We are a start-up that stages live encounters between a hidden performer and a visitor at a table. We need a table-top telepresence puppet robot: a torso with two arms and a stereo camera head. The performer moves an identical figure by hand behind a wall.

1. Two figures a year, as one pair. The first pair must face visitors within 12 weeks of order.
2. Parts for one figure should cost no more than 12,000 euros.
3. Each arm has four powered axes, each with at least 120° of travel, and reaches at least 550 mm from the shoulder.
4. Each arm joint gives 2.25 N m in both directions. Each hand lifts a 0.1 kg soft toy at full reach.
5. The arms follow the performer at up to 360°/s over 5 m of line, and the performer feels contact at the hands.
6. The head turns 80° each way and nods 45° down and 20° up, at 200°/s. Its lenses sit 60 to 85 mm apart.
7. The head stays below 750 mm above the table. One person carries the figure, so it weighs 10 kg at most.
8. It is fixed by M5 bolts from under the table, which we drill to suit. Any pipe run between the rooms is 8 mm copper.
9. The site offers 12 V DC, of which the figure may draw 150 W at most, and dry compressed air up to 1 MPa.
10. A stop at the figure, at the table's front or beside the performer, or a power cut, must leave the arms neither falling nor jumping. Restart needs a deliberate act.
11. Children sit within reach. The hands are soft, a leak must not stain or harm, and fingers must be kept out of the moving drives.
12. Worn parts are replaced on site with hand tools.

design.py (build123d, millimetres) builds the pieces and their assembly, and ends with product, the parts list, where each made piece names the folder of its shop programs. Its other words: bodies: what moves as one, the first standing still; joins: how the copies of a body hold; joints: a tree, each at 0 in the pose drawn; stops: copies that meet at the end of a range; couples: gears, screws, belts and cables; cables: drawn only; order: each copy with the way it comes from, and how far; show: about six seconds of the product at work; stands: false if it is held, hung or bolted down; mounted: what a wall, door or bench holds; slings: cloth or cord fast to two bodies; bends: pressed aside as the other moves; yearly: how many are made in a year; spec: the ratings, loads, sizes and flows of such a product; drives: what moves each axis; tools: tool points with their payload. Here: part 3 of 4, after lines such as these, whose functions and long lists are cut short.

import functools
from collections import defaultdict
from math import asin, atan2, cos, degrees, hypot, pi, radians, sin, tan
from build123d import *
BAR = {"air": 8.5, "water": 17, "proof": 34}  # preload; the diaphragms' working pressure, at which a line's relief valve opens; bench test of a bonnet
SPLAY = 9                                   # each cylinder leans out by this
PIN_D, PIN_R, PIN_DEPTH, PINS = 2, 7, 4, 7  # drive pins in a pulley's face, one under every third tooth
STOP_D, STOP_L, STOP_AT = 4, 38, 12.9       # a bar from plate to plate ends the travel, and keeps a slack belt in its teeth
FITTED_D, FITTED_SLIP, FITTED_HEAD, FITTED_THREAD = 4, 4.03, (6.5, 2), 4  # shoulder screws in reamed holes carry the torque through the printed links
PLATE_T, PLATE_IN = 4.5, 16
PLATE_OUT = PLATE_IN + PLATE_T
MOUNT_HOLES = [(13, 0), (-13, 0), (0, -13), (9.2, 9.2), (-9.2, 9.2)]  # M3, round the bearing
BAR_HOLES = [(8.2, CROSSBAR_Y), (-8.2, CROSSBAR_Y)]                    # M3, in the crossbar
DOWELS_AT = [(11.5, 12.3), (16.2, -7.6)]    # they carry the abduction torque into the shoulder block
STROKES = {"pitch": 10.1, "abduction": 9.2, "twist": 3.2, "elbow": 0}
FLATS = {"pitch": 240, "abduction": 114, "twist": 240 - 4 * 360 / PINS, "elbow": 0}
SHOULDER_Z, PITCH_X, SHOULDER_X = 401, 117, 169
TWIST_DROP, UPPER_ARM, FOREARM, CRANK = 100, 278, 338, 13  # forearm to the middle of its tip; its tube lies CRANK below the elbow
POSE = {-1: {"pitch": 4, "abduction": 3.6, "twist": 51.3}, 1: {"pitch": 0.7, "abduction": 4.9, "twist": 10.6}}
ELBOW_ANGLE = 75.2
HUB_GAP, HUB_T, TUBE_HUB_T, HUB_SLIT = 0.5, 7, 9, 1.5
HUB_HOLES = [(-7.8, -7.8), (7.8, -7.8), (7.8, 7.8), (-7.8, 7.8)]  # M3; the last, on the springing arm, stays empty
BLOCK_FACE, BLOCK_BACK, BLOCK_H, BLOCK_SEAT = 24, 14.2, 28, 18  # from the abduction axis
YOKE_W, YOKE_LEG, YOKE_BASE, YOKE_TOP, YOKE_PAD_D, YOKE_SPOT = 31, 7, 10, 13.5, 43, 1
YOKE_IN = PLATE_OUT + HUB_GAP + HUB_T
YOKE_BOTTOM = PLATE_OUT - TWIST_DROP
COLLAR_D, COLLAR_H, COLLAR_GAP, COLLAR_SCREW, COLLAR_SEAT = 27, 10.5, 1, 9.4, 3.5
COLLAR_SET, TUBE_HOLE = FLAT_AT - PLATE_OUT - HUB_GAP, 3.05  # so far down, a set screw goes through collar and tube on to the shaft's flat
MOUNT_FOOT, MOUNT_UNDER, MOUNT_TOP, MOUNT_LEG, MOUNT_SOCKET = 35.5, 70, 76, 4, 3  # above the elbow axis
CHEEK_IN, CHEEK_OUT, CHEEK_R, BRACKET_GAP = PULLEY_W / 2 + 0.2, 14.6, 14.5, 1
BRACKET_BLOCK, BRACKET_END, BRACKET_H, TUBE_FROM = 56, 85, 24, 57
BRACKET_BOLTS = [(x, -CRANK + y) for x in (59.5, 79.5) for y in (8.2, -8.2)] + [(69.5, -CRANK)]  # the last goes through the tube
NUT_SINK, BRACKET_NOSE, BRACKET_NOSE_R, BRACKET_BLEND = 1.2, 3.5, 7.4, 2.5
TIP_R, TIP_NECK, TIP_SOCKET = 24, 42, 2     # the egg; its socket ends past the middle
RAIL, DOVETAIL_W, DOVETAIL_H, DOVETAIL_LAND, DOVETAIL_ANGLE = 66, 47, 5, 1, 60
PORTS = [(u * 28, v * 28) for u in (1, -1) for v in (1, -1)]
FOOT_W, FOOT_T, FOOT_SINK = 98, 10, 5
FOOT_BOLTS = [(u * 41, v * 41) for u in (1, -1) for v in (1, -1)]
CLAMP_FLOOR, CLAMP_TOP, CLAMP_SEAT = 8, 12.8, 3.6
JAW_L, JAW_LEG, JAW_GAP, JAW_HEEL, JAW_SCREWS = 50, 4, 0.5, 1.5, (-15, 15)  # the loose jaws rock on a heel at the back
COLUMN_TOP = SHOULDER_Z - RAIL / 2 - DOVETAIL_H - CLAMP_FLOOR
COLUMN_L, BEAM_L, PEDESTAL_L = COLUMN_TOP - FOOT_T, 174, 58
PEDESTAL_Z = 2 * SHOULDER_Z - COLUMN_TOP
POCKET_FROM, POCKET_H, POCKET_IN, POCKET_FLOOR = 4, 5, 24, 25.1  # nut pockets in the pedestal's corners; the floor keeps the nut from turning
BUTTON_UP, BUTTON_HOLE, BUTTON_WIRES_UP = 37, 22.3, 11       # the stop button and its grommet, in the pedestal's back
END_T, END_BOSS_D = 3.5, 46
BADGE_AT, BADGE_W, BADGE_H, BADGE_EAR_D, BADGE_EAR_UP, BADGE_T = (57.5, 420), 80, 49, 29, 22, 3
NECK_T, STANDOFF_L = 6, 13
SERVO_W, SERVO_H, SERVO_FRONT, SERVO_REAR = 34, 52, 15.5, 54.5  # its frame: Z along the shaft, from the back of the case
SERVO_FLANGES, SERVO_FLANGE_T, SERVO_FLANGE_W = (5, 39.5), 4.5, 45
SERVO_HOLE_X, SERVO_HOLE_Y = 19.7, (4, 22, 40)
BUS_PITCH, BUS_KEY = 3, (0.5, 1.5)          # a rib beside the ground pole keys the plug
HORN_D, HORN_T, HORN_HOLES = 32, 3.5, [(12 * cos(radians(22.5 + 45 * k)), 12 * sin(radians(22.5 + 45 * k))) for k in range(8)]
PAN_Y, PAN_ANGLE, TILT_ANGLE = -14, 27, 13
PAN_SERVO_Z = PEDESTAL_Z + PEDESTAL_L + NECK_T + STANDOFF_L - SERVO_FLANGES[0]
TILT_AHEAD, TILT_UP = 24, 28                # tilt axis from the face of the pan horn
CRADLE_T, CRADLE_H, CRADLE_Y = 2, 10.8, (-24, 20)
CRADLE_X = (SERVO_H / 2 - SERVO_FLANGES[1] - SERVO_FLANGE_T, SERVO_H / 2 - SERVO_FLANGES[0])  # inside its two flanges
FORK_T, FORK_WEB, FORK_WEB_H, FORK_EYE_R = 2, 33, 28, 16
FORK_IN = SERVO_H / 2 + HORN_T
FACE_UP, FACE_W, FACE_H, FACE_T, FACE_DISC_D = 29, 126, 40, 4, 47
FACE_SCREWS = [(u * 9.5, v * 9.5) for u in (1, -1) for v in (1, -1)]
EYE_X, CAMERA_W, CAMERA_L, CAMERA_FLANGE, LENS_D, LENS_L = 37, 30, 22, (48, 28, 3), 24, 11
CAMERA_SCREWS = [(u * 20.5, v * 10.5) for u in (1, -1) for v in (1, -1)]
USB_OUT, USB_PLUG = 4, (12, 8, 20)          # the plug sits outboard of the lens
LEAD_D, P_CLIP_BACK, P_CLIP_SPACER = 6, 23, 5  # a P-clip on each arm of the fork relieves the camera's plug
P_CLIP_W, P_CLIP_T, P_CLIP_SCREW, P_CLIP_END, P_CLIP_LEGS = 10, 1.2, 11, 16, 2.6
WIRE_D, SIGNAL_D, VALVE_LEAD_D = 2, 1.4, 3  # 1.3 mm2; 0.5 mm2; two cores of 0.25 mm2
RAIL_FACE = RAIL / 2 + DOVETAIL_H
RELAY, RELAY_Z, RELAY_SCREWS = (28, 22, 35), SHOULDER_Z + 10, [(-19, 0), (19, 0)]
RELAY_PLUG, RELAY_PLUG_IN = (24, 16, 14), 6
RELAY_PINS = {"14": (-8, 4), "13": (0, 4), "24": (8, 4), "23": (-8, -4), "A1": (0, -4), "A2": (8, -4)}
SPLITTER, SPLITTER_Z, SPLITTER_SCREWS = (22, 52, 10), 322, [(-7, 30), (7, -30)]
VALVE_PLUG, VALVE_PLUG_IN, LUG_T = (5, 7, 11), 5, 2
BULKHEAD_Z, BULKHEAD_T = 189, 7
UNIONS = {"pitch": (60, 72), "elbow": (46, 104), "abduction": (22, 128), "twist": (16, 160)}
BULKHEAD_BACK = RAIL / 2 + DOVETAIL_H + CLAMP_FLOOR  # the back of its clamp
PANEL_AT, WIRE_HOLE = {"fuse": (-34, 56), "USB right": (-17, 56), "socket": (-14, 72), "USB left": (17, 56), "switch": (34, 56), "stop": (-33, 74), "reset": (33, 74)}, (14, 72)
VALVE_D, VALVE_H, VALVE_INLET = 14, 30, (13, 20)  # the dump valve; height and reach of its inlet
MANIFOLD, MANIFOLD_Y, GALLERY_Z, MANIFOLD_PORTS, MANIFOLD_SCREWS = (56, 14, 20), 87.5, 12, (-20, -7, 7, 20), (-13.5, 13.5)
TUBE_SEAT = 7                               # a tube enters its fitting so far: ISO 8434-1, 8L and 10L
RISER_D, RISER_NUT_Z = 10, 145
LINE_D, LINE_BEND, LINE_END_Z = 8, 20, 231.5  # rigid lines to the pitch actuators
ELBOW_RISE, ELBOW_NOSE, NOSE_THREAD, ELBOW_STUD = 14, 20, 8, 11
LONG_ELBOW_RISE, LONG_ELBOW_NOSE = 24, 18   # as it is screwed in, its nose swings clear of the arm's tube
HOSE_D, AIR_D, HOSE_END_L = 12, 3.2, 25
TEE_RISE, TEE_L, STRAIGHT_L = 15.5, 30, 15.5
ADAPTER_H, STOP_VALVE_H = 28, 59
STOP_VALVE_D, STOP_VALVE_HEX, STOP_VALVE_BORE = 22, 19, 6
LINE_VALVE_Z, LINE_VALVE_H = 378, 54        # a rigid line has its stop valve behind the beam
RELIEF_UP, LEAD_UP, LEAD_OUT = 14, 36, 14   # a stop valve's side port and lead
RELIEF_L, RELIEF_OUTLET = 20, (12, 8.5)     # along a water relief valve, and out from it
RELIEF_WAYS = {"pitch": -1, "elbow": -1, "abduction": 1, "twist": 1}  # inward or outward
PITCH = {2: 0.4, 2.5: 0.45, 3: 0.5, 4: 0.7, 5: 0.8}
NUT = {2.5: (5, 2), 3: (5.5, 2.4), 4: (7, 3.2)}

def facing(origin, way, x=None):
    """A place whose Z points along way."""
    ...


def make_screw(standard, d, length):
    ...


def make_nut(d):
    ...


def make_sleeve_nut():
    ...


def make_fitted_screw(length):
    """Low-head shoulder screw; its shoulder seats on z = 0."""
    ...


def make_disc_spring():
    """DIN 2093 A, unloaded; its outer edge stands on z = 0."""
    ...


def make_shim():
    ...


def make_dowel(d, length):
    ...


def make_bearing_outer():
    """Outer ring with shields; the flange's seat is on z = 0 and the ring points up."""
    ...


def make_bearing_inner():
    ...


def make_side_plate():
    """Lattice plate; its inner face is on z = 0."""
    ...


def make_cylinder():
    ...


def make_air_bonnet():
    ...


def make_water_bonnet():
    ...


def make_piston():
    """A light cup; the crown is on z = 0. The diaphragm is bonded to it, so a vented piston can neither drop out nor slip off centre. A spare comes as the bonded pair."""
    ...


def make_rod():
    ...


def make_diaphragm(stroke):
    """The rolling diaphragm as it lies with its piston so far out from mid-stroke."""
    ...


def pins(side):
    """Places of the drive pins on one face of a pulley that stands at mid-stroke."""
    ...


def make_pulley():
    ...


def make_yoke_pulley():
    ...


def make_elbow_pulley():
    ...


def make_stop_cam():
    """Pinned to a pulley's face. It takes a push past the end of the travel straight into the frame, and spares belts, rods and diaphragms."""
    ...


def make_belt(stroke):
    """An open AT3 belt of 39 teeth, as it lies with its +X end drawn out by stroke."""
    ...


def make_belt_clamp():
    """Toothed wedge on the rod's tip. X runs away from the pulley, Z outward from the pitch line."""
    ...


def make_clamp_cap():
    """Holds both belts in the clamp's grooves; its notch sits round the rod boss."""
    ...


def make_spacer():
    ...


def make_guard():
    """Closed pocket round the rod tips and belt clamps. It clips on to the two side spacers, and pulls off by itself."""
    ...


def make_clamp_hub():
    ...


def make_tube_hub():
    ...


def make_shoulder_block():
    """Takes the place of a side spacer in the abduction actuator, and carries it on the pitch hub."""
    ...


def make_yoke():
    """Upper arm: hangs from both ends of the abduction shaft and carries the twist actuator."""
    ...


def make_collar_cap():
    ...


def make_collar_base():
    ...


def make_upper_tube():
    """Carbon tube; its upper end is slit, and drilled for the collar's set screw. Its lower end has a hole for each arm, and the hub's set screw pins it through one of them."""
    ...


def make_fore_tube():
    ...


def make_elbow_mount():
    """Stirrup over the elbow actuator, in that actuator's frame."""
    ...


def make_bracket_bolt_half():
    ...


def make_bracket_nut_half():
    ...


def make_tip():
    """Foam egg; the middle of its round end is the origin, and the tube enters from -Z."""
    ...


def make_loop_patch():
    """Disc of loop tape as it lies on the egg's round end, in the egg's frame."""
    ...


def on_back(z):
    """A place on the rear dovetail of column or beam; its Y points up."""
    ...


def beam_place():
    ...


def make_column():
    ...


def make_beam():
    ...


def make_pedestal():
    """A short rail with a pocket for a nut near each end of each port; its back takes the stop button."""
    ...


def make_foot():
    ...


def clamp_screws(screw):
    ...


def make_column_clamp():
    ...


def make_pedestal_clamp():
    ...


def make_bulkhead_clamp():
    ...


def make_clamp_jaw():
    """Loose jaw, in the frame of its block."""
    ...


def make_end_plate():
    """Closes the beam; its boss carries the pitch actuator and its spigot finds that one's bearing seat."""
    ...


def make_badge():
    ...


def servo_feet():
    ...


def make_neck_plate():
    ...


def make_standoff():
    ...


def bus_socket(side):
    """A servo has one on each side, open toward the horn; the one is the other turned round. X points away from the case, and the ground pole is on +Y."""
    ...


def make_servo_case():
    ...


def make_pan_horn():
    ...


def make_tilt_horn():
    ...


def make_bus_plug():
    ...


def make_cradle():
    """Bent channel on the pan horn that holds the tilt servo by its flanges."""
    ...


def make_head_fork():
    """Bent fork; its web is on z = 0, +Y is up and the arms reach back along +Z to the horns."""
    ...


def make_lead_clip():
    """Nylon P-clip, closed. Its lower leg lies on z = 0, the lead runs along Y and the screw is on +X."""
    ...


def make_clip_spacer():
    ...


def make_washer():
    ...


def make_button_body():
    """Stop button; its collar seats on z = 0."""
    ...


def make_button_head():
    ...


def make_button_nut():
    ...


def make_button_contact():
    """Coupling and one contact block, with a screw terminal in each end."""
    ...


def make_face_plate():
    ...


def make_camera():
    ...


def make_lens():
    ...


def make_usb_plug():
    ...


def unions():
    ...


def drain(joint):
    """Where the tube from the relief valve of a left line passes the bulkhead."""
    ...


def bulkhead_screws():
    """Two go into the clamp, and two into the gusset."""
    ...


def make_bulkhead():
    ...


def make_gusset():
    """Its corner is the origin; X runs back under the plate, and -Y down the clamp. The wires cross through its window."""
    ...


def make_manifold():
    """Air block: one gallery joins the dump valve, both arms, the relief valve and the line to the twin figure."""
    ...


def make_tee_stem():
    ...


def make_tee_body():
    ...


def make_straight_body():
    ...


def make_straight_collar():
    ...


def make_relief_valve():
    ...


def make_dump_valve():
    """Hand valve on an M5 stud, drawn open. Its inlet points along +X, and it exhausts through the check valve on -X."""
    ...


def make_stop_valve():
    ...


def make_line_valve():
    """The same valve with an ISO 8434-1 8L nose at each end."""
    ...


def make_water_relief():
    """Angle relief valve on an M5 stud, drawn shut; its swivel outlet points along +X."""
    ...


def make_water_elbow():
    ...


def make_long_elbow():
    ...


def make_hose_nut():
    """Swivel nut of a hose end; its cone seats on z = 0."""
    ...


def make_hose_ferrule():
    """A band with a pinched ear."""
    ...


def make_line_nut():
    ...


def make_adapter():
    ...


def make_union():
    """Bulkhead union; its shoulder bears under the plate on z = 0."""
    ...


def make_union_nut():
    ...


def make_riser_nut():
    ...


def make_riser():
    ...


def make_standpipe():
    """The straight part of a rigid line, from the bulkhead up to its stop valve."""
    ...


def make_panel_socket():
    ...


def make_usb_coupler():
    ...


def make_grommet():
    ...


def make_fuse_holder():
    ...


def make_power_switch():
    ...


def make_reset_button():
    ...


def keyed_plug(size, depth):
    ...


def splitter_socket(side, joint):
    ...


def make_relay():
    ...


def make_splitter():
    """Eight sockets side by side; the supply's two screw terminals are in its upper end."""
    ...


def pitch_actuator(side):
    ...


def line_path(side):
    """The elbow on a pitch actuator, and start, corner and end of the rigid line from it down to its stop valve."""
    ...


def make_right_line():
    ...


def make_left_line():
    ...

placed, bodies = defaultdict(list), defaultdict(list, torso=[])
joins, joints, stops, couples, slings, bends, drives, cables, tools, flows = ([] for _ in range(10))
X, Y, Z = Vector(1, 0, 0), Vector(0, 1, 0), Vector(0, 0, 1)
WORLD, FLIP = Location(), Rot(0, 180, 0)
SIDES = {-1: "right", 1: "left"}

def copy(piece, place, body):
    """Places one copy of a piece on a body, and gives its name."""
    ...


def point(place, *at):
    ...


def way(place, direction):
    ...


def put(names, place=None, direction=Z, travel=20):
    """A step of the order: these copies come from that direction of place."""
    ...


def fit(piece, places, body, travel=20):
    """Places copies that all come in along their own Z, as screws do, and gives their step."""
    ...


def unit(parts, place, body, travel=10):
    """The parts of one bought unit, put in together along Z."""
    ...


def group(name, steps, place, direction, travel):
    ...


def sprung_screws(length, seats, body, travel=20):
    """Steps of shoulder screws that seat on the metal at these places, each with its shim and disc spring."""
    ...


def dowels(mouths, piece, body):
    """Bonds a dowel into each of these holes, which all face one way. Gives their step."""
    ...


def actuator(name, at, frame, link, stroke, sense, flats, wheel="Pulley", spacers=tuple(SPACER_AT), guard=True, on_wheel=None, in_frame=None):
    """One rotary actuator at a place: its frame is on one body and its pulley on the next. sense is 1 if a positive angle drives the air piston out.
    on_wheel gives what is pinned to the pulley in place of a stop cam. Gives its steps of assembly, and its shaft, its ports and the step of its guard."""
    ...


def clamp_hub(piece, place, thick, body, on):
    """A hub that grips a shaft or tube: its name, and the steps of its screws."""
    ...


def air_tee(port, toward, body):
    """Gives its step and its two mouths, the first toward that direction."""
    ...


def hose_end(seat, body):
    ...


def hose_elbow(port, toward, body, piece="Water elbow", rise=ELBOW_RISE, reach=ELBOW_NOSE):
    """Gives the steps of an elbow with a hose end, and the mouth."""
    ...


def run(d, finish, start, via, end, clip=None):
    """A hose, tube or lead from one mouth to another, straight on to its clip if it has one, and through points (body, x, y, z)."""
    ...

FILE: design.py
def arm(side):
    """One arm from the beam's end to the tip. Gives its steps, and the mouths of its fittings."""
    hand, pose, mouths = SIDES[side], POSE[side], {}
    shoulder, upper, twister, forearm = (f"{hand} {link}" for link in ("shoulder", "upper arm", "twist tube", "forearm"))
    pitched = Pos(side * SHOULDER_X, 0, SHOULDER_Z) * Rot(-pose["pitch"], 0, 0)
    hung = pitched * Rot(0, -side * pose["abduction"], 0)
    twisted = hung * Rot(0, 0, -side * pose["twist"])
    inward = -side * X

    # Shoulder pitch, on the beam's end plate
    at = pitch_actuator(side)
    steps, pitch = actuator(f"shoulder flexion, {hand}", at, "torso", shoulder, STROKES["pitch"], -1, FLATS["pitch"])
    end = facing((side * BEAM_L / 2, 0, SHOULDER_Z), side * X, side * Y)
    steps += [put(copy("End plate", end, "torso"), end, -Z, 20), fit("Screw M3x14", [end * facing((*p, 0), -Z) for p in MOUNT_HOLES], "torso")]
    tee, mouths["pitch air"] = air_tee(pitch["air"], inward + 0.25 * Y, "torso")
    steps += [tee, fit("Water elbow", [line_path(side)[0]], "torso", ELBOW_STUD + 2)]
    order = group(hand + " pitch actuator", steps, end, Z, 15)
    for s in (1, -1):  # these screws slip in from the side, under the cylinders; their key passes straight
        screws = [copy("Button screw M4x12", end * Pos(x, y, END_T), "torso") for x, y in PORTS if s * x > 0]
        order.append({"put": screws, "path": [way(end, 13 * Z), way(end, s * 40 * X)]})

    # Abduction, on a block and a hub
    upright = pitched * facing((0, 0, 0), side * Y, inward)
    at = upright * Rot(0, 0, SPLAY)
    hub_at = pitched * facing((-side * (BLOCK_FACE + HUB_T / 2) - HUB_T / 2, 0, 0), X, Y)
    pitch_hub, pitch_pinch = clamp_hub("Clamp hub", hub_at, HUB_T, shoulder, pitch["shaft"])

    def block():
        name = copy("Shoulder block", upright, shoulder)
        pinned = [dowels([at * facing((*p, s * PLATE_IN), s * Z) for p in DOWELS_AT], name, shoulder) for s in (1, -1)]
        seat = HUB_T / 2 - side * (BLOCK_SEAT - BLOCK_FACE - HUB_T / 2)
        screws = fit("Screw M3x12", [hub_at * facing((*p, seat), side * Z) for p in HUB_HOLES[:3]], shoulder)
        return group(hand + " shoulder block", [put(name), *pinned, put(pitch_hub, upright, X, 10), screws], at, Z, 45)

    shoulder_steps, spread = actuator(f"shoulder abduction, {hand}", at, shoulder, upper, -STROKES["abduction"], 1, FLATS["abduction"], "Yoke pulley",
                                      ("tail", "top", "bar", "water"), False, in_frame=block)
    tee, mouths["abduction air"] = air_tee(spread["air"], 0.75 * inward + Y, shoulder)
    elbow, mouths["abduction"] = hose_elbow(spread["water"], 0.4 * inward + Y, shoulder)
    shoulder_steps += [tee, *elbow]
    hubs = [hung * facing((0, s * (YOKE_IN - HUB_T), 0), s * Y, -s * X) for s in (-1, 1)]
    for place in hubs:
        name, pinch = clamp_hub("Clamp hub", place, HUB_T, upper, spread["shaft"])
        shoulder_steps += [put(name, place, Z, 10), *pinch]

    # Twist, under the yoke
    at = hung * facing((0, 0, -TWIST_DROP), -side * Z, inward)
    upper_steps, twist = actuator(f"upper arm rotation, {hand}", at, upper, twister, side * STROKES["twist"], -1, FLATS["twist"])
    yoke = copy("Yoke", hung, upper)
    upper_steps += [put(yoke, hung, Z, 20), *sprung_screws(YOKE_BASE, [hung * Pos(*p, YOKE_BOTTOM) for p in MOUNT_HOLES[:3]], upper)]
    tee, mouths["twist air"] = air_tee(twist["air"], Z, upper)
    elbow, mouths["twist"] = hose_elbow(twist["water"], Z + 0.1 * inward, upper)
    upper_steps += [tee, *elbow]

    # Elbow, with the forearm bracket pinned to its pulley
    at = twisted * facing((0, 0, -UPPER_ARM), -X, -Y)
    bent = at * Rot(0, 0, ELBOW_ANGLE - 90)
    halves = [copy(piece, bent, forearm) for piece in ("Bracket bolt half", "Bracket nut half")]

    def bracket(shaft):
        return [*[dowels([at * p for p in pins(s)], shaft, forearm) for s in (1, -1)], put(halves[0], at, Z, 15), put(halves[1], at, -Z, 15)], halves[0]

    lower_steps, hinge = actuator(f"elbow flexion joint, {hand}", at, twister, forearm, STROKES["elbow"], -1, FLATS["elbow"], "Elbow pulley", ("top", "bar", "water"), False, on_wheel=bracket)
    (elbow, hose), mouths["elbow"] = hose_elbow(hinge["water"], Vector(way(twisted, 0.6 * side * X + Y)), twister, "Long elbow", LONG_ELBOW_RISE, LONG_ELBOW_NOSE)
    lower_steps.append(elbow)
    along = bent * facing((0, -CRANK, 0), X, Z)
    tube, tip = copy("Forearm tube", along * Pos(0, 0, TUBE_FROM), forearm), copy("Tip", along * Pos(0, 0, FOREARM), forearm)
    patch = copy("Loop patch", along * Pos(0, 0, FOREARM), forearm)
    joins.extend([[tip, tube, "glue"], [patch, tip, "glue"]])  # four of the bracket's bolts squeeze the tube between its halves, and the fifth pins it
    tools.append({"on": tip, "at": point(along, 0, 0, FOREARM + TIP_R), "payload_kg": 0.1})
    lower_steps += [put(tube, along, Z, 35), fit("Nut M2.5", [bent * facing((*p, NUT_SINK - CHEEK_OUT), -Z, X) for p in BRACKET_BOLTS], forearm, 5),
                    fit("Screw M2.5x30", [bent * Pos(*p, CHEEK_OUT) for p in BRACKET_BOLTS], forearm, 32), put(tip, along, Z, 50), put(patch, along, Z, 10)]
    up = Vector(way(hung, Z))
    top = facing(point(hung, 0, 0, -TWIST_DROP - PLATE_OUT - HUB_GAP), up, twist["flat"].cross(up))  # +Y faces the way of the shaft's flat
    tube = copy("Upper tube", top, twister)
    hub_at = at * facing((0, MOUNT_TOP, 0), Y, -side * X)
    name, pinch = clamp_hub("Tube hub", hub_at, TUBE_HUB_T, twister, tube)
    lower_steps += group(hand + " elbow mount", [put(copy("Elbow mount", at, twister)), put(name, at, Y, 10),
                         *sprung_screws(MOUNT_TOP - MOUNT_UNDER, [hub_at * facing((*p, 0), -Z) for p in HUB_HOLES[:3]], twister), put(tube, at, Y, 15), *pinch], at, Y, 50)
    for s in (1, -1):
        lower_steps += sprung_screws(MOUNT_LEG, [at * facing((*p, s * PLATE_OUT), s * Z) for p in BAR_HOLES], twister, 10)
    lower_steps += [unit(("Straight fitting", "Fitting collar"), hinge["air"], twister), hose]
    mouths["elbow air"] = (twister, hinge["air"] * Pos(0, 0, STRAIGHT_L))

    # The limb goes together from the shoulder down
    order += group(shoulder, shoulder_steps, end, Z, 20) + pitch_pinch + group(upper, upper_steps, hung, -Z, 40)
    for place in hubs:
        order += [fit("Screw M4x6", [place * Pos(0, 0, HUB_T)], upper, 14), *sprung_screws(YOKE_LEG - YOKE_SPOT, [place * Pos(*p, HUB_T) for p in HUB_HOLES[:3]], upper, 14)]
    collar = top * Pos(0, 0, -COLLAR_H / 2)
    base, cap = copy("Collar base", collar, twister), copy("Collar cap", collar * Rot(0, 0, 180), twister)
    joins.extend([[cap, tube, "clamp"], [tube, twist["shaft"], "clamp"]])
    order += group(hand + " lower arm", lower_steps, hung, -Z, 16) + [put(base, collar, Y, 10), put(cap, collar, -Y, 10),
              fit("Set screw M3x10", [top * facing((0, COLLAR_D / 2, -COLLAR_SET), Y)], twister, 12),
              fit("Black screw M3x10", [collar * facing((s * COLLAR_SCREW, -COLLAR_SEAT, 0), -Y) for s in (1, -1)], twister, 14)]
    return order + [pitch["guard"], twist["guard"]], mouths


def jaw(place):
    """Steps that close a rail clamp."""
    name = copy("Clamp jaw", place, "torso")
    return [put(name, place, Y, 15), fit("Button screw M4x12", [place * facing((x, RAIL / 2 + JAW_GAP + JAW_LEG, CLAMP_FLOOR / 2), Y) for x in JAW_SCREWS], "torso", 14)]


def stand():
    """Foot, column and beam."""
    foot, column = copy("Foot", WORLD, "torso"), copy("Column", Pos(0, 0, FOOT_T), "torso")
    top = Pos(0, 0, COLUMN_TOP)
    block, beam = copy("Column clamp", top, "torso"), copy("Beam", beam_place(), "torso")
    return [put(foot), put(column, WORLD, Z), fit("Screw M4x16", [facing((*p, FOOT_SINK), -Z) for p in PORTS], "torso"),
            fit("Sleeve nut", [Pos(*p, FOOT_T) for p in FOOT_BOLTS], "torso", 12), put(block, WORLD, Z), fit("Screw M4x12", [top * Pos(*p, CLAMP_SEAT) for p in PORTS], "torso"),
            put(beam, WORLD, Y + 0.3 * Z, 40), *jaw(top)]


def neck():
    """Pedestal, stop button, both servos and the cameras. Gives its steps, and the mouths of its plugs."""
    top, mouths = PEDESTAL_Z + PEDESTAL_L, {}
    under = facing((0, 0, PEDESTAL_Z), -Z, -X)
    block = copy("Pedestal clamp", under, "torso")
    steps = [put(copy("Pedestal", Pos(0, 0, PEDESTAL_Z), "torso"))]
    for s in (1, -1):
        nuts = [copy("Nut M3", Pos(x, y, z), "torso") for x, y in PORTS if s * y > 0 for z in (PEDESTAL_Z + POCKET_FROM, top - POCKET_FROM - NUT[3][1])]
        steps.append(put(nuts, WORLD, s * Y, 15))
    steps += [put(block, WORLD, -Z), fit("Screw M3x12", [under * Pos(*p, CLAMP_SEAT) for p in PORTS], "torso")]
    button, grommet = [facing((0, RAIL_FACE, PEDESTAL_Z + z), Y, X) for z in (BUTTON_UP, BUTTON_WIRES_UP)]
    steps += [unit(("Stop button body", "Stop button head"), button, "torso", 15), fit("Grommet", [grommet], "torso")]
    for piece, back in (("Stop button nut", 12), ("Stop button contact", 2)):  # both come down inside the pedestal
        steps.append({"put": [copy(piece, button, "torso")], "path": [[0, -back, 0], [0, 0, 40]]})
    mouths["stop in"], mouths["stop out"] = [("torso", button * facing((s * 13, 0, -39), s * X)) for s in (-1, 1)]

    def bus_plug(servo, s, body, name):
        place = servo * bus_socket(s)
        step = fit("Bus plug", [place], body, 6)
        mouths[name] = (body, place * facing((2, 0, 3.5), X, -Z))
        return step

    pan_at = Pos(0, PAN_Y, PAN_SERVO_Z)
    pan = [copy("Pan servo", pan_at, "torso"), copy("Pan horn", pan_at * Rot(0, 0, PAN_ANGLE), "neck")]
    plugs = [bus_plug(pan_at, 1, "torso", "pan in"), bus_plug(pan_at, -1, "torso", "pan out")]
    steps += group("pan servo", [put(copy("Neck plate", Pos(0, 0, top), "torso")), fit("Standoff", [Pos(*p, top + NECK_T) for p in servo_feet()], "torso"), put(pan, WORLD, Z),
                                 fit("Screw M2.5x25", [facing((*p, top), -Z) for p in servo_feet()], "torso", 30), *plugs], WORLD, Z, 15)
    steps.append(fit("Screw M3x14", [Pos(*p, top + NECK_T) for p in PORTS], "torso"))

    horn = pan_at * Pos(0, 0, SERVO_H + HORN_T) * Rot(0, 0, PAN_ANGLE)
    axis = horn * Pos(0, -TILT_AHEAD, TILT_UP)
    nodded = axis * Rot(TILT_ANGLE, 0, 0)
    servo = facing((SERVO_H / 2, 0, 0), -X, Z)
    tilt = [copy("Tilt servo", axis * servo, "neck"), copy("Tilt horn", nodded * servo, "head")]
    steps += [fit("Cradle", [horn], "neck"), fit("Button screw M2.5x5", [horn * Pos(*p, CRADLE_T) for p in HORN_HOLES], "neck", 8)]
    fork = nodded * facing((0, -FORK_WEB, 0), Y, -X)
    steps += [put(tilt, horn, Z)]
    steps += [fit("Button screw M2.5x6", [horn * facing((x + s * CRADLE_T, y - TILT_AHEAD, TILT_UP - SERVO_HOLE_X), s * X) for y in SERVO_HOLE_Y], "neck", 7) for s, x in zip((-1, 1), CRADLE_X)]
    plugs.append(bus_plug(axis * servo, 1, "neck", "tilt in"))
    joins.extend([p["put"][0], case, "press"] for p, case in zip(plugs, (pan[0], pan[0], tilt[0])))  # plugs hold by their own friction catch
    forked = [put(copy("Head fork", fork, "head"))]
    for side, hand in SIDES.items():
        stud = fork * facing((-side * (FORK_IN + FORK_T), FACE_UP - P_CLIP_SCREW, P_CLIP_BACK), -side * X, -Y)
        clip = stud * Pos(-P_CLIP_SCREW, 0, P_CLIP_SPACER)
        forked += [fit("Button screw M4x16", [stud * facing((0, 0, -FORK_T), -Z)], "head", 18), fit("Clip spacer", [stud], "head", 16), fit("Lead clip", [clip], "head", 12),
                   fit("Washer M4", [stud * Pos(0, 0, P_CLIP_SPACER + P_CLIP_LEGS)], "head", 8), fit("Nut M4", [stud * Pos(0, 0, P_CLIP_SPACER + P_CLIP_LEGS + 0.8)], "head", 8)]
        mouths["clip " + hand] = ("head", facing(point(clip, 0, 0, LEAD_D / 2 + P_CLIP_T), way(fork, Z)) * Pos(0, 0, P_CLIP_W / 2))
    steps += [plugs[2], *group("head fork", forked, fork, -Z, 50)]
    steps += [fit("Button screw M2.5x5", [nodded * facing((s * (FORK_IN + FORK_T), *p), s * X) for p in HORN_HOLES], "head", 8) for s in (1, -1)]

    face = nodded * facing((0, -FORK_WEB, FACE_UP), -Y, X)
    eyes = [put(copy("Face plate", face, "head"))]
    for side, hand in SIDES.items():
        eye = face * Pos(side * EYE_X, 0, FACE_T) * Rot(0, 0, 90 - 90 * side)
        camera, plug = fit("Camera", [eye], "head"), eye * facing((USB_OUT, 0, 0), -Z, X)
        eyes += [camera, fit("Screw M2.5x6", [eye * Pos(*p, CAMERA_FLANGE[2]) for p in CAMERA_SCREWS], "head", 30), fit("Lens", [eye * Pos(0, 0, CAMERA_L)], "head"), fit("USB plug", [plug], "head", 10)]
        joins.append([eyes[-1]["put"][0], camera["put"][0], "press"])  # a plug in its socket
        mouths["camera " + hand] = ("head", plug * Pos(0, 0, USB_PLUG[2]))
    steps += [*group("face", eyes, face, Z, 25), fit("Black screw M3x10", [face * Pos(*p, FACE_T) for p in FACE_SCREWS], "head"),
              fit("Nut M3", [face * facing((*p, -FORK_T), -Z, X) for p in FACE_SCREWS], "head", 4.5)]
    joints.extend([{"name": "neck pan", "type": "hinge", "on": "torso", "moves": "neck", "at": point(horn), "axis": [0, 0, 1], "range": [-90 - PAN_ANGLE, 90 - PAN_ANGLE]},
                   {"name": "neck tilt", "type": "hinge", "on": "neck", "moves": "head", "at": point(axis), "axis": way(axis, -X), "range": [TILT_ANGLE - 55, TILT_ANGLE + 25]}])
    # 8.4 N m is the servo's stall torque at 5.2 A; a fifth of it is taken for steady work, and the driver's limit of 3 A leaves 4.8 at most
    drives.extend({"joint": name, "by": by, "rated": 1.7, "peak": 4.8, "speed": 270, "brake": False} for name, by in (("neck pan", pan), ("neck tilt", tilt)))
    return group("neck and head", steps, WORLD, -Y + 0.3 * Z, 40) + jaw(under), mouths

def bulkhead():
    """The plate behind the column with its fittings and valves, the two rigid lines and the risers. Gives its steps, and the mouths."""
    level, mouths, order, reliefs = BULKHEAD_Z + BULKHEAD_T, {}, [], []
    back = facing((0, BULKHEAD_BACK, BULKHEAD_Z - RAIL / 2), -Y, Z)
    block = copy("Bulkhead clamp", back, "torso")
    steps = [put(block), put(copy("Gusset", facing((0, BULKHEAD_BACK, BULKHEAD_Z), X, Y), "torso"), WORLD, Y),
             fit("Screw M4x12", [back * Pos(*p, CLAMP_SEAT) for p in clamp_screws(None)], "torso"),
             fit("Bulkhead", [Pos(0, 0, BULKHEAD_Z)], "torso"), fit("Screw M4x16", [Pos(*p, level) for p in bulkhead_screws()], "torso")]
    steps += [fit("Union", [facing((*p, BULKHEAD_Z), Z, X) for p in unions()], "torso") | {"from": [0, 0, -1]}, fit("Union nut", [Pos(*p, level) for p in unions()], "torso")]
    air = Pos(0, MANIFOLD_Y, level)
    ports = [air * Pos(x, 0, MANIFOLD[2]) for x in MANIFOLD_PORTS]
    twin, valve = air * facing((MANIFOLD[0] / 2, 0, GALLERY_Z), X), ports[2] * Rot(0, 0, 90)
    inlet = point(valve, VALVE_INLET[1] - 1, 0, VALVE_INLET[0])
    flows.append({"of": "air", "bar": BAR["air"], "in": inlet, "out": point(twin, 0, 0, 1), "bore": 2})
    steps += [fit("Air manifold", [air], "torso"), fit("Screw M3x12", [facing((x, MANIFOLD_Y, BULKHEAD_Z), -Z) for x in MANIFOLD_SCREWS], "torso"),
              fit("Dump valve", [valve], "torso"), fit("Relief valve", [ports[1]], "torso"),
              *[unit(("Straight fitting", "Fitting collar"), p, "torso") for p in (ports[0], ports[3], twin)],
              fit("Supply socket", [Pos(*PANEL_AT["socket"], level)], "torso"), fit("Power switch", [Pos(*PANEL_AT["switch"], level)], "torso"),
              fit("Stop socket", [Pos(*PANEL_AT["stop"], level)], "torso"), fit("Reset button", [Pos(*PANEL_AT["reset"], level)], "torso"),
              fit("Fuse holder", [Pos(*PANEL_AT["fuse"], level)], "torso", 35), fit("Grommet", [Pos(*WIRE_HOLE, level)], "torso"),
              fit("USB coupler", [Pos(*PANEL_AT["USB " + hand], level) for hand in SIDES.values()], "torso")]
    for side, hand in SIDES.items():
        mouths["air " + hand] = ("torso", ports[0 if side < 0 else 3] * Pos(0, 0, STRAIGHT_L))
        mouths["camera " + hand] = ("torso", Pos(*PANEL_AT["USB " + hand], level + 20))
        _, start, corner, end = line_path(side)
        nose = facing(start, corner - start)
        top_nut, line = copy("Line nut", nose, "torso"), copy(hand.title() + " line", WORLD, "torso")
        order += [put(top_nut, nose, Z, 10), put(line, nose, Z, 13 + TUBE_SEAT)]
        flows.append({"of": "air", "bar": BAR["air"], "in": inlet, "out": point(ports[0 if side < 0 else 3], 0, 0, 1), "bore": 2})
        flows.append({"of": "water", "bar": BAR["water"], "in": [end.X, end.Y, 2], "out": point(line_path(side)[0], 0, 0, 0.5 - ELBOW_STUD), "bore": 5})
        for joint, (x, y) in UNIONS.items():
            seat, turn = Pos(side * x, y, LINE_END_Z - ADAPTER_H), Rot(0, 0, -90 * side * RELIEF_WAYS[joint])
            if joint == "pitch":
                shut_off = Pos(side * x, y, LINE_VALVE_Z) * turn
                steps += [fit("Adapter", [seat], "torso"), fit("Line nut", [Pos(side * x, y, LINE_END_Z)], "torso"), fit("Standpipe", [Pos(side * x, y, LINE_END_Z - TUBE_SEAT)], "torso"),
                          fit("Line nut", [shut_off * FLIP], "torso") | {"from": [0, 0, 1]}, fit("Line valve", [shut_off], "torso"), fit("Line nut", [Pos(end)], "torso")]
                foot_nut, pipe, head_nut, _, end_nut = [step["put"][0] for step in steps[-5:]]
                joins.extend([*pair, "crimp"] for pair in ((foot_nut, pipe), (head_nut, pipe), (end_nut, line), (top_nut, line)))  # the nut's cutting ring bites the tube
            else:
                shut_off = seat * turn
                steps += [fit("Stop valve", [shut_off], "torso"), fit("Adapter", [seat * Pos(0, 0, STOP_VALVE_H)], "torso")]
                step, mouths[f"{joint} {hand}"] = hose_end(seat * Pos(0, 0, STOP_VALVE_H + ADAPTER_H), "torso")
                steps.append(step)
                flows.append({"of": "water", "bar": BAR["water"], "in": [side * x, y, 2], "out": point(mouths[f"{joint} {hand}"][1], 0, 0, -1), "bore": 5})
            relief = shut_off * facing((0, STOP_VALVE_HEX / 2, RELIEF_UP), Y, -Z)
            reliefs.append({"put": [copy("Water relief valve", relief, "torso")], "path": [way(relief, 6 * Z), [0, 7, 0], [0, 0, 100]]})  # down beside its stop valve, then into the port
            mouths[f"{joint} {hand} drain"] = ("torso", relief * facing((RELIEF_OUTLET[1], 0, RELIEF_OUTLET[0]), X))
            mouths[f"{joint} {hand} coil"] = ("torso", shut_off * facing((0, LEAD_OUT, LEAD_UP), Y))
    steps += reliefs
    nuts, risers = [copy("Riser nut", Pos(*p, RISER_NUT_Z), "torso") for p in unions()], [copy("Riser", Pos(p), "torso") for p in unions()]
    joins.extend([nut, riser, "crimp"] for nut, riser in zip(nuts, risers))  # cutting rings again
    return order + [{"group": "bulkhead", "steps": steps}, {"put": ["@bulkhead"], "path": [[0, 0, -14 - TUBE_SEAT], [4, 0, 0], [0, 200, 0]]}] + jaw(back) + [put(nuts, WORLD, -Z), put(risers, WORLD, -Z, 30)], mouths


def stop_circuit():
    """The relay on the beam and the splitter on the column, with their plugs. Gives their steps, and the mouths."""
    relay, splitter, steps, mouths = on_back(RELAY_Z), on_back(SPLITTER_Z), [], {}
    sockets = {f"{joint} {hand}": splitter * splitter_socket(side, joint) for side, hand in SIDES.items() for joint in UNIONS}
    for piece, place, screws, plug, seats in (("Relay", relay, RELAY_SCREWS, "Relay plug", [relay * Pos(0, 0, RELAY[2])]), ("Splitter", splitter, SPLITTER_SCREWS, "Valve plug", list(sockets.values()))):
        steps += [fit(piece, [place], "torso", 8), fit("Screw M2.5x6", [place * Pos(*p, LUG_T) for p in screws], "torso", 8), fit(plug, seats, "torso", 8)]
        joins.extend([name, steps[-3]["put"][0], "press"] for name in steps[-1]["put"])  # plugs hold by their own friction catch
    mouths |= {pin: ("torso", relay * Pos(*p, RELAY[2] + RELAY_PLUG[2] - RELAY_PLUG_IN)) for pin, p in RELAY_PINS.items()}
    mouths |= {name: ("torso", seat * Pos(0, 0, VALVE_PLUG[2] - VALVE_PLUG_IN)) for name, seat in sockets.items()}
    mouths |= {pole: ("torso", splitter * facing((x, SPLITTER[1] / 2, SPLITTER[2] - 3), Y)) for pole, x in (("+", 5), ("-", -1))}
    return steps, mouths


order = stand()
steps, stop_mouths = stop_circuit()
order += steps
arm_mouths = {}
for side in SIDES:
    steps, arm_mouths[side] = arm(side)
    order += steps
steps, base_mouths = bulkhead()
order += steps
steps, head_mouths = neck()
order += [*steps, fit("Badge", [facing((BADGE_AT[0], -RAIL / 2 - DOVETAIL_H, BADGE_AT[1]), -Y, X)], "torso")]
joins.append(["Badge-1", "Beam-1", "glue"])

# Supplies and lines.
# Water: eight closed lines, each from a riser through the bulkhead and a stop valve to one water bonnet; the twin figure is the source.
#   A stop valve is open only while it has current. Shut, it parts the joint from the operator, and the joint stands between its shut-in water and the air.
#   On the arm's side of each, a relief valve opens at 1.7 MPa, so a push past 2.29 N m moves the joint and spares diaphragm and belts; what it lets out, 6 ml at most, is trimmed back in.
#   The water is demineralised, with an inhibitor for aluminium and copper, and is flushed free of air at the slackened nut of the bonnet's elbow.
#   The valves that fill and trim each line belong to its run between the two figures, under the table
# Air: 0.85 MPa through a non-return inlet and the dump valve into the manifold (relief valve at 0.95 MPa), then one chain an arm: pitch, abduction, twist, elbow.
#   The manifold's end port feeds the twin figure, so both always have the same preload, and a lost supply leaves it shut in.
#   The preload stays on through a stop, a switch-off or a power cut: belts and diaphragms stay taut, no arm sinks, and none jumps at the next start.
#   The dump valve is thrown by hand, for service, with the arms laid down; it leaves 0.05 MPa, which keeps the diaphragms in shape.
# 12 V, 15 A from a bench supply: supply socket, slow 8 A fuse, power switch, stop button, relay contact 13-14. Behind that lie the splitter with the eight stop valves (2 A)
#   and the servos: three wires to the pan servo, a loop to the tilt servo. Each servo has its own driver, 12-bit encoder and overload cut-out, and takes its
#   orders over the bus wire. Holding the head takes under 0.3 A, and each driver is set to 3 A at most; wires and plugs bear 12.5 A for good, more than the fuse holds.
# Relay coil, 0.1 A: from the stop button through the stop socket, then through the reset button or the relay's own contact 23-24.
#   So any stop or loss of supply drops the relay, and only the reset button starts the robot again.
#   The stop socket takes the lead of two more stop buttons in series, one at the table's front beyond the arms' reach and one by the operator; unplugged, nothing starts.
# 5 V, 0.5 A each, from the computer: a USB lead from its coupler to each camera. The arms have no electrics.
ELBOW_LOOP = {-1: [("right upper arm", -308, 105, 280), ("right shoulder", -240, 200, 394), ("torso", -100, 165, 392)],
              1: [("left upper arm", 257, 190, 264), ("left shoulder", 194, 240, 374), ("torso", 98, 170, 392)]}
for side, hand in SIDES.items():
    mouths, shoulder, upper = arm_mouths[side], hand + " shoulder", hand + " upper arm"
    run(HOSE_D, "black rubber", mouths["elbow"], ELBOW_LOOP[side], base_mouths["elbow " + hand])
    run(HOSE_D, "black rubber", mouths["abduction"], [("torso", side * 104, 122, 470), ("torso", side * 36, 130, 405)], base_mouths["abduction " + hand])
    run(HOSE_D, "black rubber", mouths["twist"], [(upper, side * 162, 122, 428), ("torso", side * 76, 162, 502), ("torso", side * 19, 164, 420)], base_mouths["twist " + hand])
    run(AIR_D, "clear", base_mouths["air " + hand], [("torso", side * 22, 70, 262), ("torso", side * 44, 54, 280), ("torso", side * 79, 50, 325), ("torso", side * 92, 47, 372), ("torso", side * 94.5, 24, 431),
                                                    ("torso", side * 94, -18, 436), ("torso", side * 96, -40, 440), ("torso", side * 114, -53, 449), ("torso", side * 146, -50, 466), ("torso", side * 149, -36, 483)], mouths["pitch air"][1])
    run(AIR_D, "clear", mouths["pitch air"][0], [("torso", side * 56, 14, 478), ("torso", side * 76, 60, 468), ("torso", side * 110, 86, 468)], mouths["abduction air"][0])
    run(AIR_D, "clear", mouths["abduction air"][1], [(shoulder, side * (215 - 7 * side), -22, 424), (upper, side * 196, 44, 378), (upper, side * 156, 78, 356)], mouths["twist air"][0])
    run(AIR_D, "clear", mouths["twist air"][1], [(upper, side * 182, 52, 244), (hand + " twist tube", side * 207, -2, 251)], mouths["elbow air"])
run(LEAD_D, "black rubber", head_mouths["camera right"], [("neck", -47, 30, 590), ("torso", -40, 54, 460), ("torso", -20, 56, 330)], base_mouths["camera right"], head_mouths["clip right"])
run(LEAD_D, "black rubber", head_mouths["camera left"], [("neck", 40, 52, 606), ("torso", 33, 62, 480), ("torso", 20, 56, 330)], base_mouths["camera left"], head_mouths["clip left"])


def terminal(name, x, y=0):
    """A solder cup under a part of the panel."""
    return "torso", facing((PANEL_AT[name][0] + x, PANEL_AT[name][1] + y, BULKHEAD_Z + BULKHEAD_T - (31 if name == "fuse" else 17)), -Z)


def on_torso(*spots):
    return [("torso", *spot) for spot in spots]


def up_column(x, y):
    """One place in the loom that comes up through the bulkhead's grommet and runs up behind the column."""
    return on_torso(*[(u + x, v + y, z) for u, v, z in LOOM])


def into_pedestal(x):
    """In through one of the two places in the pedestal's grommet."""
    return on_torso(*[(x, RAIL_FACE + y, PEDESTAL_Z + BUTTON_WIRES_UP) for y in (7, -1, -9)])


def bus_pole(plug, k):
    """Ground (0), bus (1) or 12 V (2) of a servo's plug, counted from its key."""
    return head_mouths[plug][0], head_mouths[plug][1] * Pos(0, (1 - k) * BUS_PITCH, 0)


def pole(name, x=0, y=0):
    """A pole of the relay's plug or of the splitter; where two wires share it, each lies off its middle."""
    return "torso", stop_mouths[name][1] * Pos(x, y, 0)


LOOM = [*[(*WIRE_HOLE, BULKHEAD_Z + z) for z in (-6, 7, 16)], (18, 66, 297), (17, 65, 334)]
# The 12 V rail
run(WIRE_D, "red rubber", terminal("socket", -2.2, 1), on_torso((-19, 70, 157), (-27, 62, 153)), terminal("fuse", 2))
run(WIRE_D, "red rubber", terminal("fuse", -2), on_torso((-30, 61, 152), (-12, 69, 151), (0, 70, 154), (26, 61, 161)), terminal("switch", 2))
run(WIRE_D, "red rubber", terminal("switch", -2), [*on_torso((22, 63, 167)), *up_column(1.2, -1.2), *on_torso((18, 59, 410), (8, 65, 445)), *into_pedestal(-1.6),
                                                   *on_torso((-19, 9, 460), (-27, 2, 476))], head_mouths["stop in"])
run(WIRE_D, "red rubber", head_mouths["stop out"], [*on_torso((27, 2, 477), (19, 9, 461)), *into_pedestal(1.6)[::-1], *on_torso((2, 75, 452), (0, 93, 426))], pole("13", 0, 1))
run(WIRE_D, "black rubber", pole("14", 0, 1), on_torso((9, 92, 426), (16, 73, 454), (26, 56, 474), (35, 42, 502), (37, 8, 537)), bus_pole("pan in", 2))
run(WIRE_D, "red rubber", pole("14", 0, -1), on_torso((5, 94, 403), (-2, 80, 382), (-5, 52, 366)), pole("+"))
run(WIRE_D, "black rubber", terminal("socket", 2.2, 1), [*on_torso((-7, 75, 168), (2, 76, 166), (8, 75, 170)), *up_column(-1.2, 1.2), *on_torso((16, 62, 357), (9, 51, 363))], pole("-", -1))
run(WIRE_D, "black rubber", terminal("socket", -1.2, -2), [*on_torso((-9, 69, 163), (2, 69, 161), (12, 70, 170)), *up_column(-1.2, -1.2),
                                                           *on_torso((15, 44, 393), (28, 51, 473), (29, 40, 508), (33, 10, 538))], bus_pole("pan in", 0))
run(WIRE_D, "black rubber", terminal("socket", 1.2, -2), [*on_torso((-8, 72, 165), (0, 73, 162), (11, 73, 168)), *up_column(1.2, 1.2),
                                                          *on_torso((22, 71, 417), (30, 39, 474), (32, 36, 508), (35, 10, 539))], bus_pole("pan in", 1))
for k in range(3):
    run(WIRE_D, "black rubber", bus_pole("pan out", k), [("torso", -42, 3 * k - 4, 560 + 2.5 * k), ("torso", -78 + 3 * k, 2 + 4 * k, 570 + 3 * k), ("neck", -75 + 4 * k, 4, 613 - k),
                                                        ("neck", -50, -8 - 4 * k, 631 - k)], bus_pole("tilt in", k))
# The relay's coil
run(SIGNAL_D, "red rubber", terminal("stop", -2), [*on_torso((-26, 76, 162), (-2, 80, 160), (10, 82, 170)), *up_column(0, 3.2), *on_torso((12, 80, 382), (3, 90, 408))], pole("13", 0, -1))
run(SIGNAL_D, "red rubber", terminal("stop", 2), on_torso((-25, 77, 166), (0, 82, 159), (27, 78, 165)), terminal("reset", 2, 0.8))
run(SIGNAL_D, "red rubber", terminal("reset", 2, -0.8), [*on_torso((27, 73, 169)), *up_column(3.2, 0), *on_torso((17, 83, 380), (8, 90, 400))], pole("23"))
run(SIGNAL_D, "red rubber", terminal("reset", -2), [*on_torso((22, 68, 163), (7, 68, 168)), *up_column(-3.2, 0), *on_torso((12, 75, 368), (4, 92, 399))], pole("A1", -0.8))
run(SIGNAL_D, "red rubber", pole("24"), on_torso((-4, 87, 411)), pole("A1", 0.8))
run(SIGNAL_D, "black rubber", pole("A2"), on_torso((-8, 89, 399), (-3, 71, 379), (1, 52, 365)), pole("-", 1))
# Each stop valve's lead, and the drain of its relief valve
VALVE_LEADS = {"pitch": [(32, 75, 407), (22, 83, 380), (8, 70, 346)], "elbow": [(18, 101, 248), (7, 76, 295)],
               "abduction": [(48, 126, 249), (33, 117, 280), (8, 80, 311)], "twist": [(44, 156, 251), (24, 144, 280), (6, 126, 298), (4, 84, 323)]}
for side, hand in SIDES.items():
    for joint, spots in VALVE_LEADS.items():
        name, (x, y) = f"{joint} {hand}", drain(joint)
        run(VALVE_LEAD_D, "black rubber", base_mouths[name + " coil"], on_torso(*[(side * u, v, z) for u, v, z in spots]), stop_mouths[name])
        fall = on_torso((side * 30, 88, 330), (side * x, y, 250)) if joint == "pitch" else []
        run(AIR_D, "clear", base_mouths[name + " drain"], fall, ("torso", Pos(side * x, y, BULKHEAD_Z)))


def copies(piece, shape):
    return [place * shape for place in placed[piece]]


if __name__ == "__main__":
    assembly = Compound(children=[
        *copies("Side plate", make_side_plate()),  # Side plate
        *copies("Cylinder", make_cylinder()),  # Cylinder
        *copies("Air bonnet", make_air_bonnet()),  # Air bonnet
        *copies("Water bonnet", make_water_bonnet()),  # Water bonnet
        *copies("Piston", make_piston()),  # Piston
        *copies("Rod", make_rod()),  # Rod
        *copies("Belt clamp", make_belt_clamp()),  # Belt clamp
        *copies("Clamp cap", make_clamp_cap()),  # Clamp cap
        *copies("Pulley", make_pulley()),  # Pulley
        *copies("Yoke pulley", make_yoke_pulley()),  # Yoke pulley
        *copies("Elbow pulley", make_elbow_pulley()),  # Elbow pulley
        *copies("Stop cam", make_stop_cam()),  # Stop cam
        *copies("Spacer", make_spacer()),  # Spacer
        *copies("Guard", make_guard()),  # Guard
        *copies("Clamp hub", make_clamp_hub()),  # Clamp hub
        *copies("Tube hub", make_tube_hub()),  # Tube hub
        *copies("Shoulder block", make_shoulder_block()),  # Shoulder block
        *copies("Yoke", make_yoke()),  # Yoke
        *copies("Collar cap", make_collar_cap()),  # Collar cap
        *copies("Collar base", make_collar_base()),  # Collar base
        *copies("Elbow mount", make_elbow_mount()),  # Elbow mount
        *copies("Bracket bolt half", make_bracket_bolt_half()),  # Bracket bolt half
        *copies("Bracket nut half", make_bracket_nut_half()),  # Bracket nut half
        *copies("Tip", make_tip()),  # Tip
        *copies("Foot", make_foot()),  # Foot
        *copies("Column", make_column()),  # Column
        *copies("Beam", make_beam()),  # Beam
        *copies("Pedestal", make_pedestal()),  # Pedestal
        *copies("Column clamp", make_column_clamp()),  # Column clamp
        *copies("Pedestal clamp", make_pedestal_clamp()),  # Pedestal clamp
        *copies("Bulkhead clamp", make_bulkhead_clamp()),  # Bulkhead clamp
        *copies("Clamp jaw", make_clamp_jaw()),  # Clamp jaw
        *copies("End plate", make_end_plate()),  # End plate
        *copies("Badge", make_badge()),  # Badge
        *copies("Neck plate", make_neck_plate()),  # Neck plate
        *copies("Standoff", make_standoff()),  # Standoff
        *copies("Cradle", make_cradle()),  # Cradle
        *copies("Head fork", make_head_fork()),  # Head fork
        *copies("Face plate", make_face_plate()),  # Face plate
        *copies("Bulkhead", make_bulkhead()),  # Bulkhead
        *copies("Gusset", make_gusset()),  # Gusset
        *copies("Air manifold", make_manifold()),  # Air manifold
        *copies("Riser", make_riser()),  # Riser
        *copies("Standpipe", make_standpipe()),  # Standpipe
        *copies("Right line", make_right_line()),  # Right line
        *copies("Left line", make_left_line()),  # Left line
        *copies("Bearing outer ring", make_bearing_outer()),  # Bearing outer ring
        *copies("Bearing inner ring", make_bearing_inner()),  # Bearing inner ring
        *copies("Pitch belt", make_belt(STROKES["pitch"])),  # Pitch belt
        *copies("Abduction belt", make_belt(STROKES["abduction"])),  # Abduction belt
        *copies("Twist belt", make_belt(STROKES["twist"])),  # Twist belt
        *copies("Elbow belt", make_belt(STROKES["elbow"])),  # Elbow belt
        *copies("Diaphragm mid", make_diaphragm(0)),  # Diaphragm mid
        *copies("Diaphragm out", make_diaphragm(STROKES["twist"])),  # Diaphragm out
        *copies("Diaphragm in", make_diaphragm(-STROKES["twist"])),  # Diaphragm in
        *copies("Diaphragm well out", make_diaphragm(STROKES["abduction"])),  # Diaphragm well out
        *copies("Diaphragm well in", make_diaphragm(-STROKES["abduction"])),  # Diaphragm well in
        *copies("Diaphragm far out", make_diaphragm(STROKES["pitch"])),  # Diaphragm far out
        *copies("Diaphragm far in", make_diaphragm(-STROKES["pitch"])),  # Diaphragm far in
        *copies("Upper tube", make_upper_tube()),  # Upper tube
        *copies("Forearm tube", make_fore_tube()),  # Forearm tube
        *copies("Loop patch", make_loop_patch()),  # Loop patch
        *copies("Pan servo", make_servo_case()),  # Pan servo
        *copies("Pan horn", make_pan_horn()),  # Pan horn
        *copies("Tilt servo", make_servo_case()),  # Tilt servo
        *copies("Tilt horn", make_tilt_horn()),  # Tilt horn
        *copies("Bus plug", make_bus_plug()),  # Bus plug
        *copies("Camera", make_camera()),  # Camera
        *copies("Lens", make_lens()),  # Lens
        *copies("USB plug", make_usb_plug()),  # USB plug
        *copies("Lead clip", make_lead_clip()),  # Lead clip
        *copies("Clip spacer", make_clip_spacer()),  # Clip spacer
        *copies("Stop button body", make_button_body()),  # Stop button body
        *copies("Stop button head", make_button_head()),  # Stop button head
        *copies("Stop button nut", make_button_nut()),  # Stop button nut
        *copies("Stop button contact", make_button_contact()),  # Stop button contact
        *copies("Tee stem", make_tee_stem()),  # Tee stem
        *copies("Tee body", make_tee_body()),  # Tee body
        *copies("Straight fitting", make_straight_body()),  # Straight fitting
        *copies("Fitting collar", make_straight_collar()),  # Fitting collar
        *copies("Relief valve", make_relief_valve()),  # Relief valve
        *copies("Dump valve", make_dump_valve()),  # Dump valve
        *copies("Water elbow", make_water_elbow()),  # Water elbow
        *copies("Long elbow", make_long_elbow()),  # Long elbow
        *copies("Hose nut", make_hose_nut()),  # Hose nut
        *copies("Hose ferrule", make_hose_ferrule()),  # Hose ferrule
        *copies("Line nut", make_line_nut()),  # Line nut
        *copies("Adapter", make_adapter()),  # Adapter
        *copies("Stop valve", make_stop_valve()),  # Stop valve
        *copies("Line valve", make_line_valve()),  # Line valve
        *copies("Water relief valve", make_water_relief()),  # Water relief valve
        *copies("Union", make_union()),  # Union
        *copies("Union nut", make_union_nut()),  # Union nut
        *copies("Riser nut", make_riser_nut()),  # Riser nut
        *copies("Supply socket", make_panel_socket()),  # Supply socket
        *copies("Power switch", make_power_switch()),  # Power switch
        *copies("Stop socket", make_panel_socket()),  # Stop socket
        *copies("Reset button", make_reset_button()),  # Reset button
        *copies("Relay", make_relay()),  # Relay
        *copies("Relay plug", keyed_plug(RELAY_PLUG, RELAY_PLUG_IN)),  # Relay plug
        *copies("Splitter", make_splitter()),  # Splitter
        *copies("Valve plug", keyed_plug(VALVE_PLUG, VALVE_PLUG_IN)),  # Valve plug
        *copies("Grommet", make_grommet()),  # Grommet
        *copies("Fuse holder", make_fuse_holder()),  # Fuse holder
        *copies("USB coupler", make_usb_coupler()),  # USB coupler
        *copies("Black screw M3x10", make_screw("ISO4762", 3, 10)),  # Black screw M3x10
        *copies("Button screw M2.5x5", make_screw("ISO7380", 2.5, 5)),  # Button screw M2.5x5
        *copies("Button screw M2.5x6", make_screw("ISO7380", 2.5, 6)),  # Button screw M2.5x6
        *copies("Button screw M4x12", make_screw("ISO7380", 4, 12)),  # Button screw M4x12
        *copies("Button screw M4x16", make_screw("ISO7380", 4, 16)),  # Button screw M4x16
        *copies("Countersunk screw M3x6", make_screw("ISO10642", 3, 6)),  # Countersunk screw M3x6
        *copies("Screw M2.5x25", make_screw("ISO4762", 2.5, 25)),  # Screw M2.5x25
        *copies("Screw M2.5x30", make_screw("ISO4762", 2.5, 30)),  # Screw M2.5x30
        *copies("Screw M2.5x6", make_screw("ISO4762", 2.5, 6)),  # Screw M2.5x6
        *copies("Screw M2x10", make_screw("ISO4762", 2, 10)),  # Screw M2x10
        *copies("Screw M2x8", make_screw("ISO4762", 2, 8)),  # Screw M2x8
        *copies("Screw M3x10", make_screw("ISO4762", 3, 10)),  # Screw M3x10
        *copies("Screw M3x12", make_screw("ISO4762", 3, 12)),  # Screw M3x12
        *copies("Screw M3x14", make_screw("ISO4762", 3, 14)),  # Screw M3x14
        *copies("Screw M4x12", make_screw("ISO4762", 4, 12)),  # Screw M4x12
        *copies("Screw M4x16", make_screw("ISO4762", 4, 16)),  # Screw M4x16
        *copies("Screw M4x6", make_screw("ISO4762", 4, 6)),  # Screw M4x6
        *copies("Set screw M3x4", make_screw("ISO4026", 3, 4)),  # Set screw M3x4
        *copies("Set screw M3x10", make_screw("ISO4026", 3, 10)),  # Set screw M3x10
        *copies("Shoulder screw 4x4", make_fitted_screw(MOUNT_LEG)),  # Shoulder screw 4x4
        *copies("Shoulder screw 4x6", make_fitted_screw(YOKE_LEG - YOKE_SPOT)),  # Shoulder screw 4x6
        *copies("Shoulder screw 4x10", make_fitted_screw(YOKE_BASE)),  # Shoulder screw 4x10
        *copies("Disc spring", make_disc_spring()),  # Disc spring
        *copies("Shim", make_shim()),  # Shim
        *copies("Nut M2.5", make_nut(2.5)),  # Nut M2.5
        *copies("Nut M3", make_nut(3)),  # Nut M3
        *copies("Nut M4", make_nut(4)),  # Nut M4
        *copies("Sleeve nut", make_sleeve_nut()),  # Sleeve nut
        *copies("Washer M4", make_washer()),  # Washer M4
        *copies("Dowel", make_dowel(PIN_D, 2 * PIN_DEPTH)),  # Dowel
        *copies("Stop bar", make_dowel(STOP_D, STOP_L)),  # Stop bar
    ])


def thread(male, d, start, end, pitch=None):
    """A thread between two points, or between two heights on Z."""
    start, end = [list(p) if isinstance(p, tuple) else [0, 0, p] for p in (start, end)]
    return {"male": male, "d": d, "pitch": pitch or PITCH[d], "from": start, "to": end}


def made(folder, material, finish):
    return {"folder": folder, "material": material, "finish": finish}


def bought(name, material, finish, grams, *threads, **more):
    return {"bought": name, "material": material, "finish": finish, "grams": grams, **({"threads": list(threads)} if threads else {}), **more}


def nose(rise, reach):
    return thread(True, 14, (reach, 0, rise), (reach - NOSE_THREAD - 1, 0, rise), 1.5)


def both(**angles):
    names = {"pitch": "shoulder flexion", "spread": "shoulder abduction", "twist": "upper arm rotation", "elbow": "elbow flexion joint"}
    return {**{f"{names[k]}, {hand}": v[i] for k, v in angles.items() if k in names for i, hand in enumerate(SIDES.values())},
            **{"neck " + k: v for k, v in angles.items() if k not in names}}


AL, HARD_AL, SHEET_AL, TUBE_AL, EXTRUDED, PRINTED = "aluminium 6061-T6", "aluminium 7075-T6", "aluminium 5052-H32", "aluminium 6061-T4", "aluminium 6063-T6", "ABS"
SATIN, RAIL_WHITE, BLACK, BLUE, CREAM = "aluminium", "#e6e7ee anodised", "#202028 anodised", "#1b2a6b paint", "#f1e9d2 plastic"
BEARING_NAME = "flanged ball bearing F688ZZ, 8 x 16 x 5"
BELT_NAME = "open timing belt AT3, polyurethane with steel cord, 7 wide, 39 teeth"
DIAPHRAGM_NAME = "rolling diaphragm, fabric-backed nitrile, 20 bore, 24 stroke, 17 bar working pressure, closed crown for bonding to the piston"
SERVO_NAME = "bus servo 45 x 70 x 52, 12 V 5.2 A, 8.4 N m, 225:1, with 12-bit encoder, driver and overload cut-out"
TEE_NAME, STRAIGHT_NAME = "push-in swivel tee M5, 1/8 inch tube, 10 bar", "round push-in connector M5, 1/8 inch tube, inner hexagon, 10 bar"
HOSE_END_NAME = "swivel hose end 8L, M14 x 1.5, with ferrule, for 6.4 bore hose, 70 bar"
BUTTON_NAME = "emergency stop button 22 mm, 30 mm head, twist release, 1 NC, 12 V 16 A"
STOP_VALVE_NAME = "2/2 coaxial solenoid water valve, normally closed, tight both ways, DN 6, 40 bar, M5 side port, 12 V 3 W with diode, IP65"
SIDE_PORT = thread(False, 5, (0, STOP_VALVE_HEX / 2, RELIEF_UP), (0, STOP_VALVE_HEX / 2 - 6, RELIEF_UP))
M5_STUD, M14_STUD, M14_NUT, PANEL_STUD = thread(True, 5, 0, -4), thread(True, 14, 0, -8, 1.5), thread(False, 14, -NOSE_THREAD, 0, 1.5), thread(True, 12, 0, -13, 1)
ELBOW_THREAD, FITTED_STUD = thread(True, 14, 0, -ELBOW_STUD, 1.5), thread(True, 3, -0.6, -FITTED_THREAD)
SERVO_THREADS = [thread(False, 2.5, (u * SERVO_HOLE_X, y, z), (u * SERVO_HOLE_X, y, z + SERVO_FLANGE_T)) for u in (1, -1) for y in SERVO_HOLE_Y for z in SERVO_FLANGES]
HORN_THREADS = [thread(False, 2.5, (*p, z), (*p, z + HORN_T - 0.3)) for z in (SERVO_H + 0.3, -HORN_T) for p in HORN_HOLES]

pieces = {
    "Side plate": made("side_plate", AL, SATIN),
    "Cylinder": made("cylinder", AL, SATIN),
    "Air bonnet": made("air_bonnet", AL, SATIN),
    "Water bonnet": made("water_bonnet", AL, SATIN),
    "Piston": made("piston", AL, SATIN),
    "Rod": made("rod", "stainless steel 303", "stainless steel"),
    "Belt clamp": made("belt_clamp", HARD_AL, SATIN),
    "Clamp cap": made("clamp_cap", HARD_AL, SATIN),
    "Pulley": made("pulley", HARD_AL, SATIN),
    "Yoke pulley": made("yoke_pulley", HARD_AL, SATIN),
    "Elbow pulley": made("elbow_pulley", HARD_AL, SATIN),
    "Stop cam": made("stop_cam", HARD_AL, SATIN),
    "Spacer": made("spacer", AL, SATIN),
    "Guard": made("guard", PRINTED, CREAM),
    "Clamp hub": made("clamp_hub", HARD_AL, SATIN),
    "Tube hub": made("tube_hub", HARD_AL, SATIN),
    "Shoulder block": made("shoulder_block", AL, SATIN),
    "Yoke": made("yoke", PRINTED, CREAM),
    "Collar cap": made("collar_cap", AL, SATIN),
    "Collar base": made("collar_base", AL, SATIN),
    "Elbow mount": made("elbow_mount", PRINTED, CREAM),
    "Bracket bolt half": made("bracket_bolt_half", PRINTED, CREAM),
    "Bracket nut half": made("bracket_nut_half", PRINTED, CREAM),
    "Tip": made("tip", "foam", "#e2665a rubber"),
    "Foot": made("foot", AL, BLACK),
    "Column": made("column", EXTRUDED, RAIL_WHITE),
    "Beam": made("beam", EXTRUDED, RAIL_WHITE),
    "Pedestal": made("pedestal", EXTRUDED, BLACK),
    "Column clamp": made("column_clamp", AL, BLACK),
    "Pedestal clamp": made("pedestal_clamp", AL, BLACK),
    "Bulkhead clamp": made("bulkhead_clamp", AL, BLACK),
    "Clamp jaw": made("clamp_jaw", AL, BLACK),
    "End plate": made("end_plate", AL, SATIN),
    "Badge": made("badge", "acrylic", "white plastic"),
    "Neck plate": made("neck_plate", AL, "#55555f anodised"),
    "Standoff": made("standoff", AL, SATIN),
    "Cradle": made("cradle", SHEET_AL, BLACK),
    "Head fork": made("head_fork", SHEET_AL, BLACK),
    "Face plate": made("face_plate", AL, BLACK),
    "Bulkhead": made("bulkhead", AL, SATIN),
    "Gusset": made("gusset", AL, SATIN),
    "Air manifold": made("air_manifold", AL, SATIN),
    "Riser": made("riser", "copper", "copper"),
    "Standpipe": made("standpipe", TUBE_AL, "aluminium"),
    "Right line": made("right_line", TUBE_AL, "aluminium"),
    "Left line": made("left_line", TUBE_AL, "aluminium"),
    "Bearing outer ring": bought(BEARING_NAME, "steel", "steel", 2.6),
    "Bearing inner ring": bought(BEARING_NAME, "steel", "steel", 1.1),
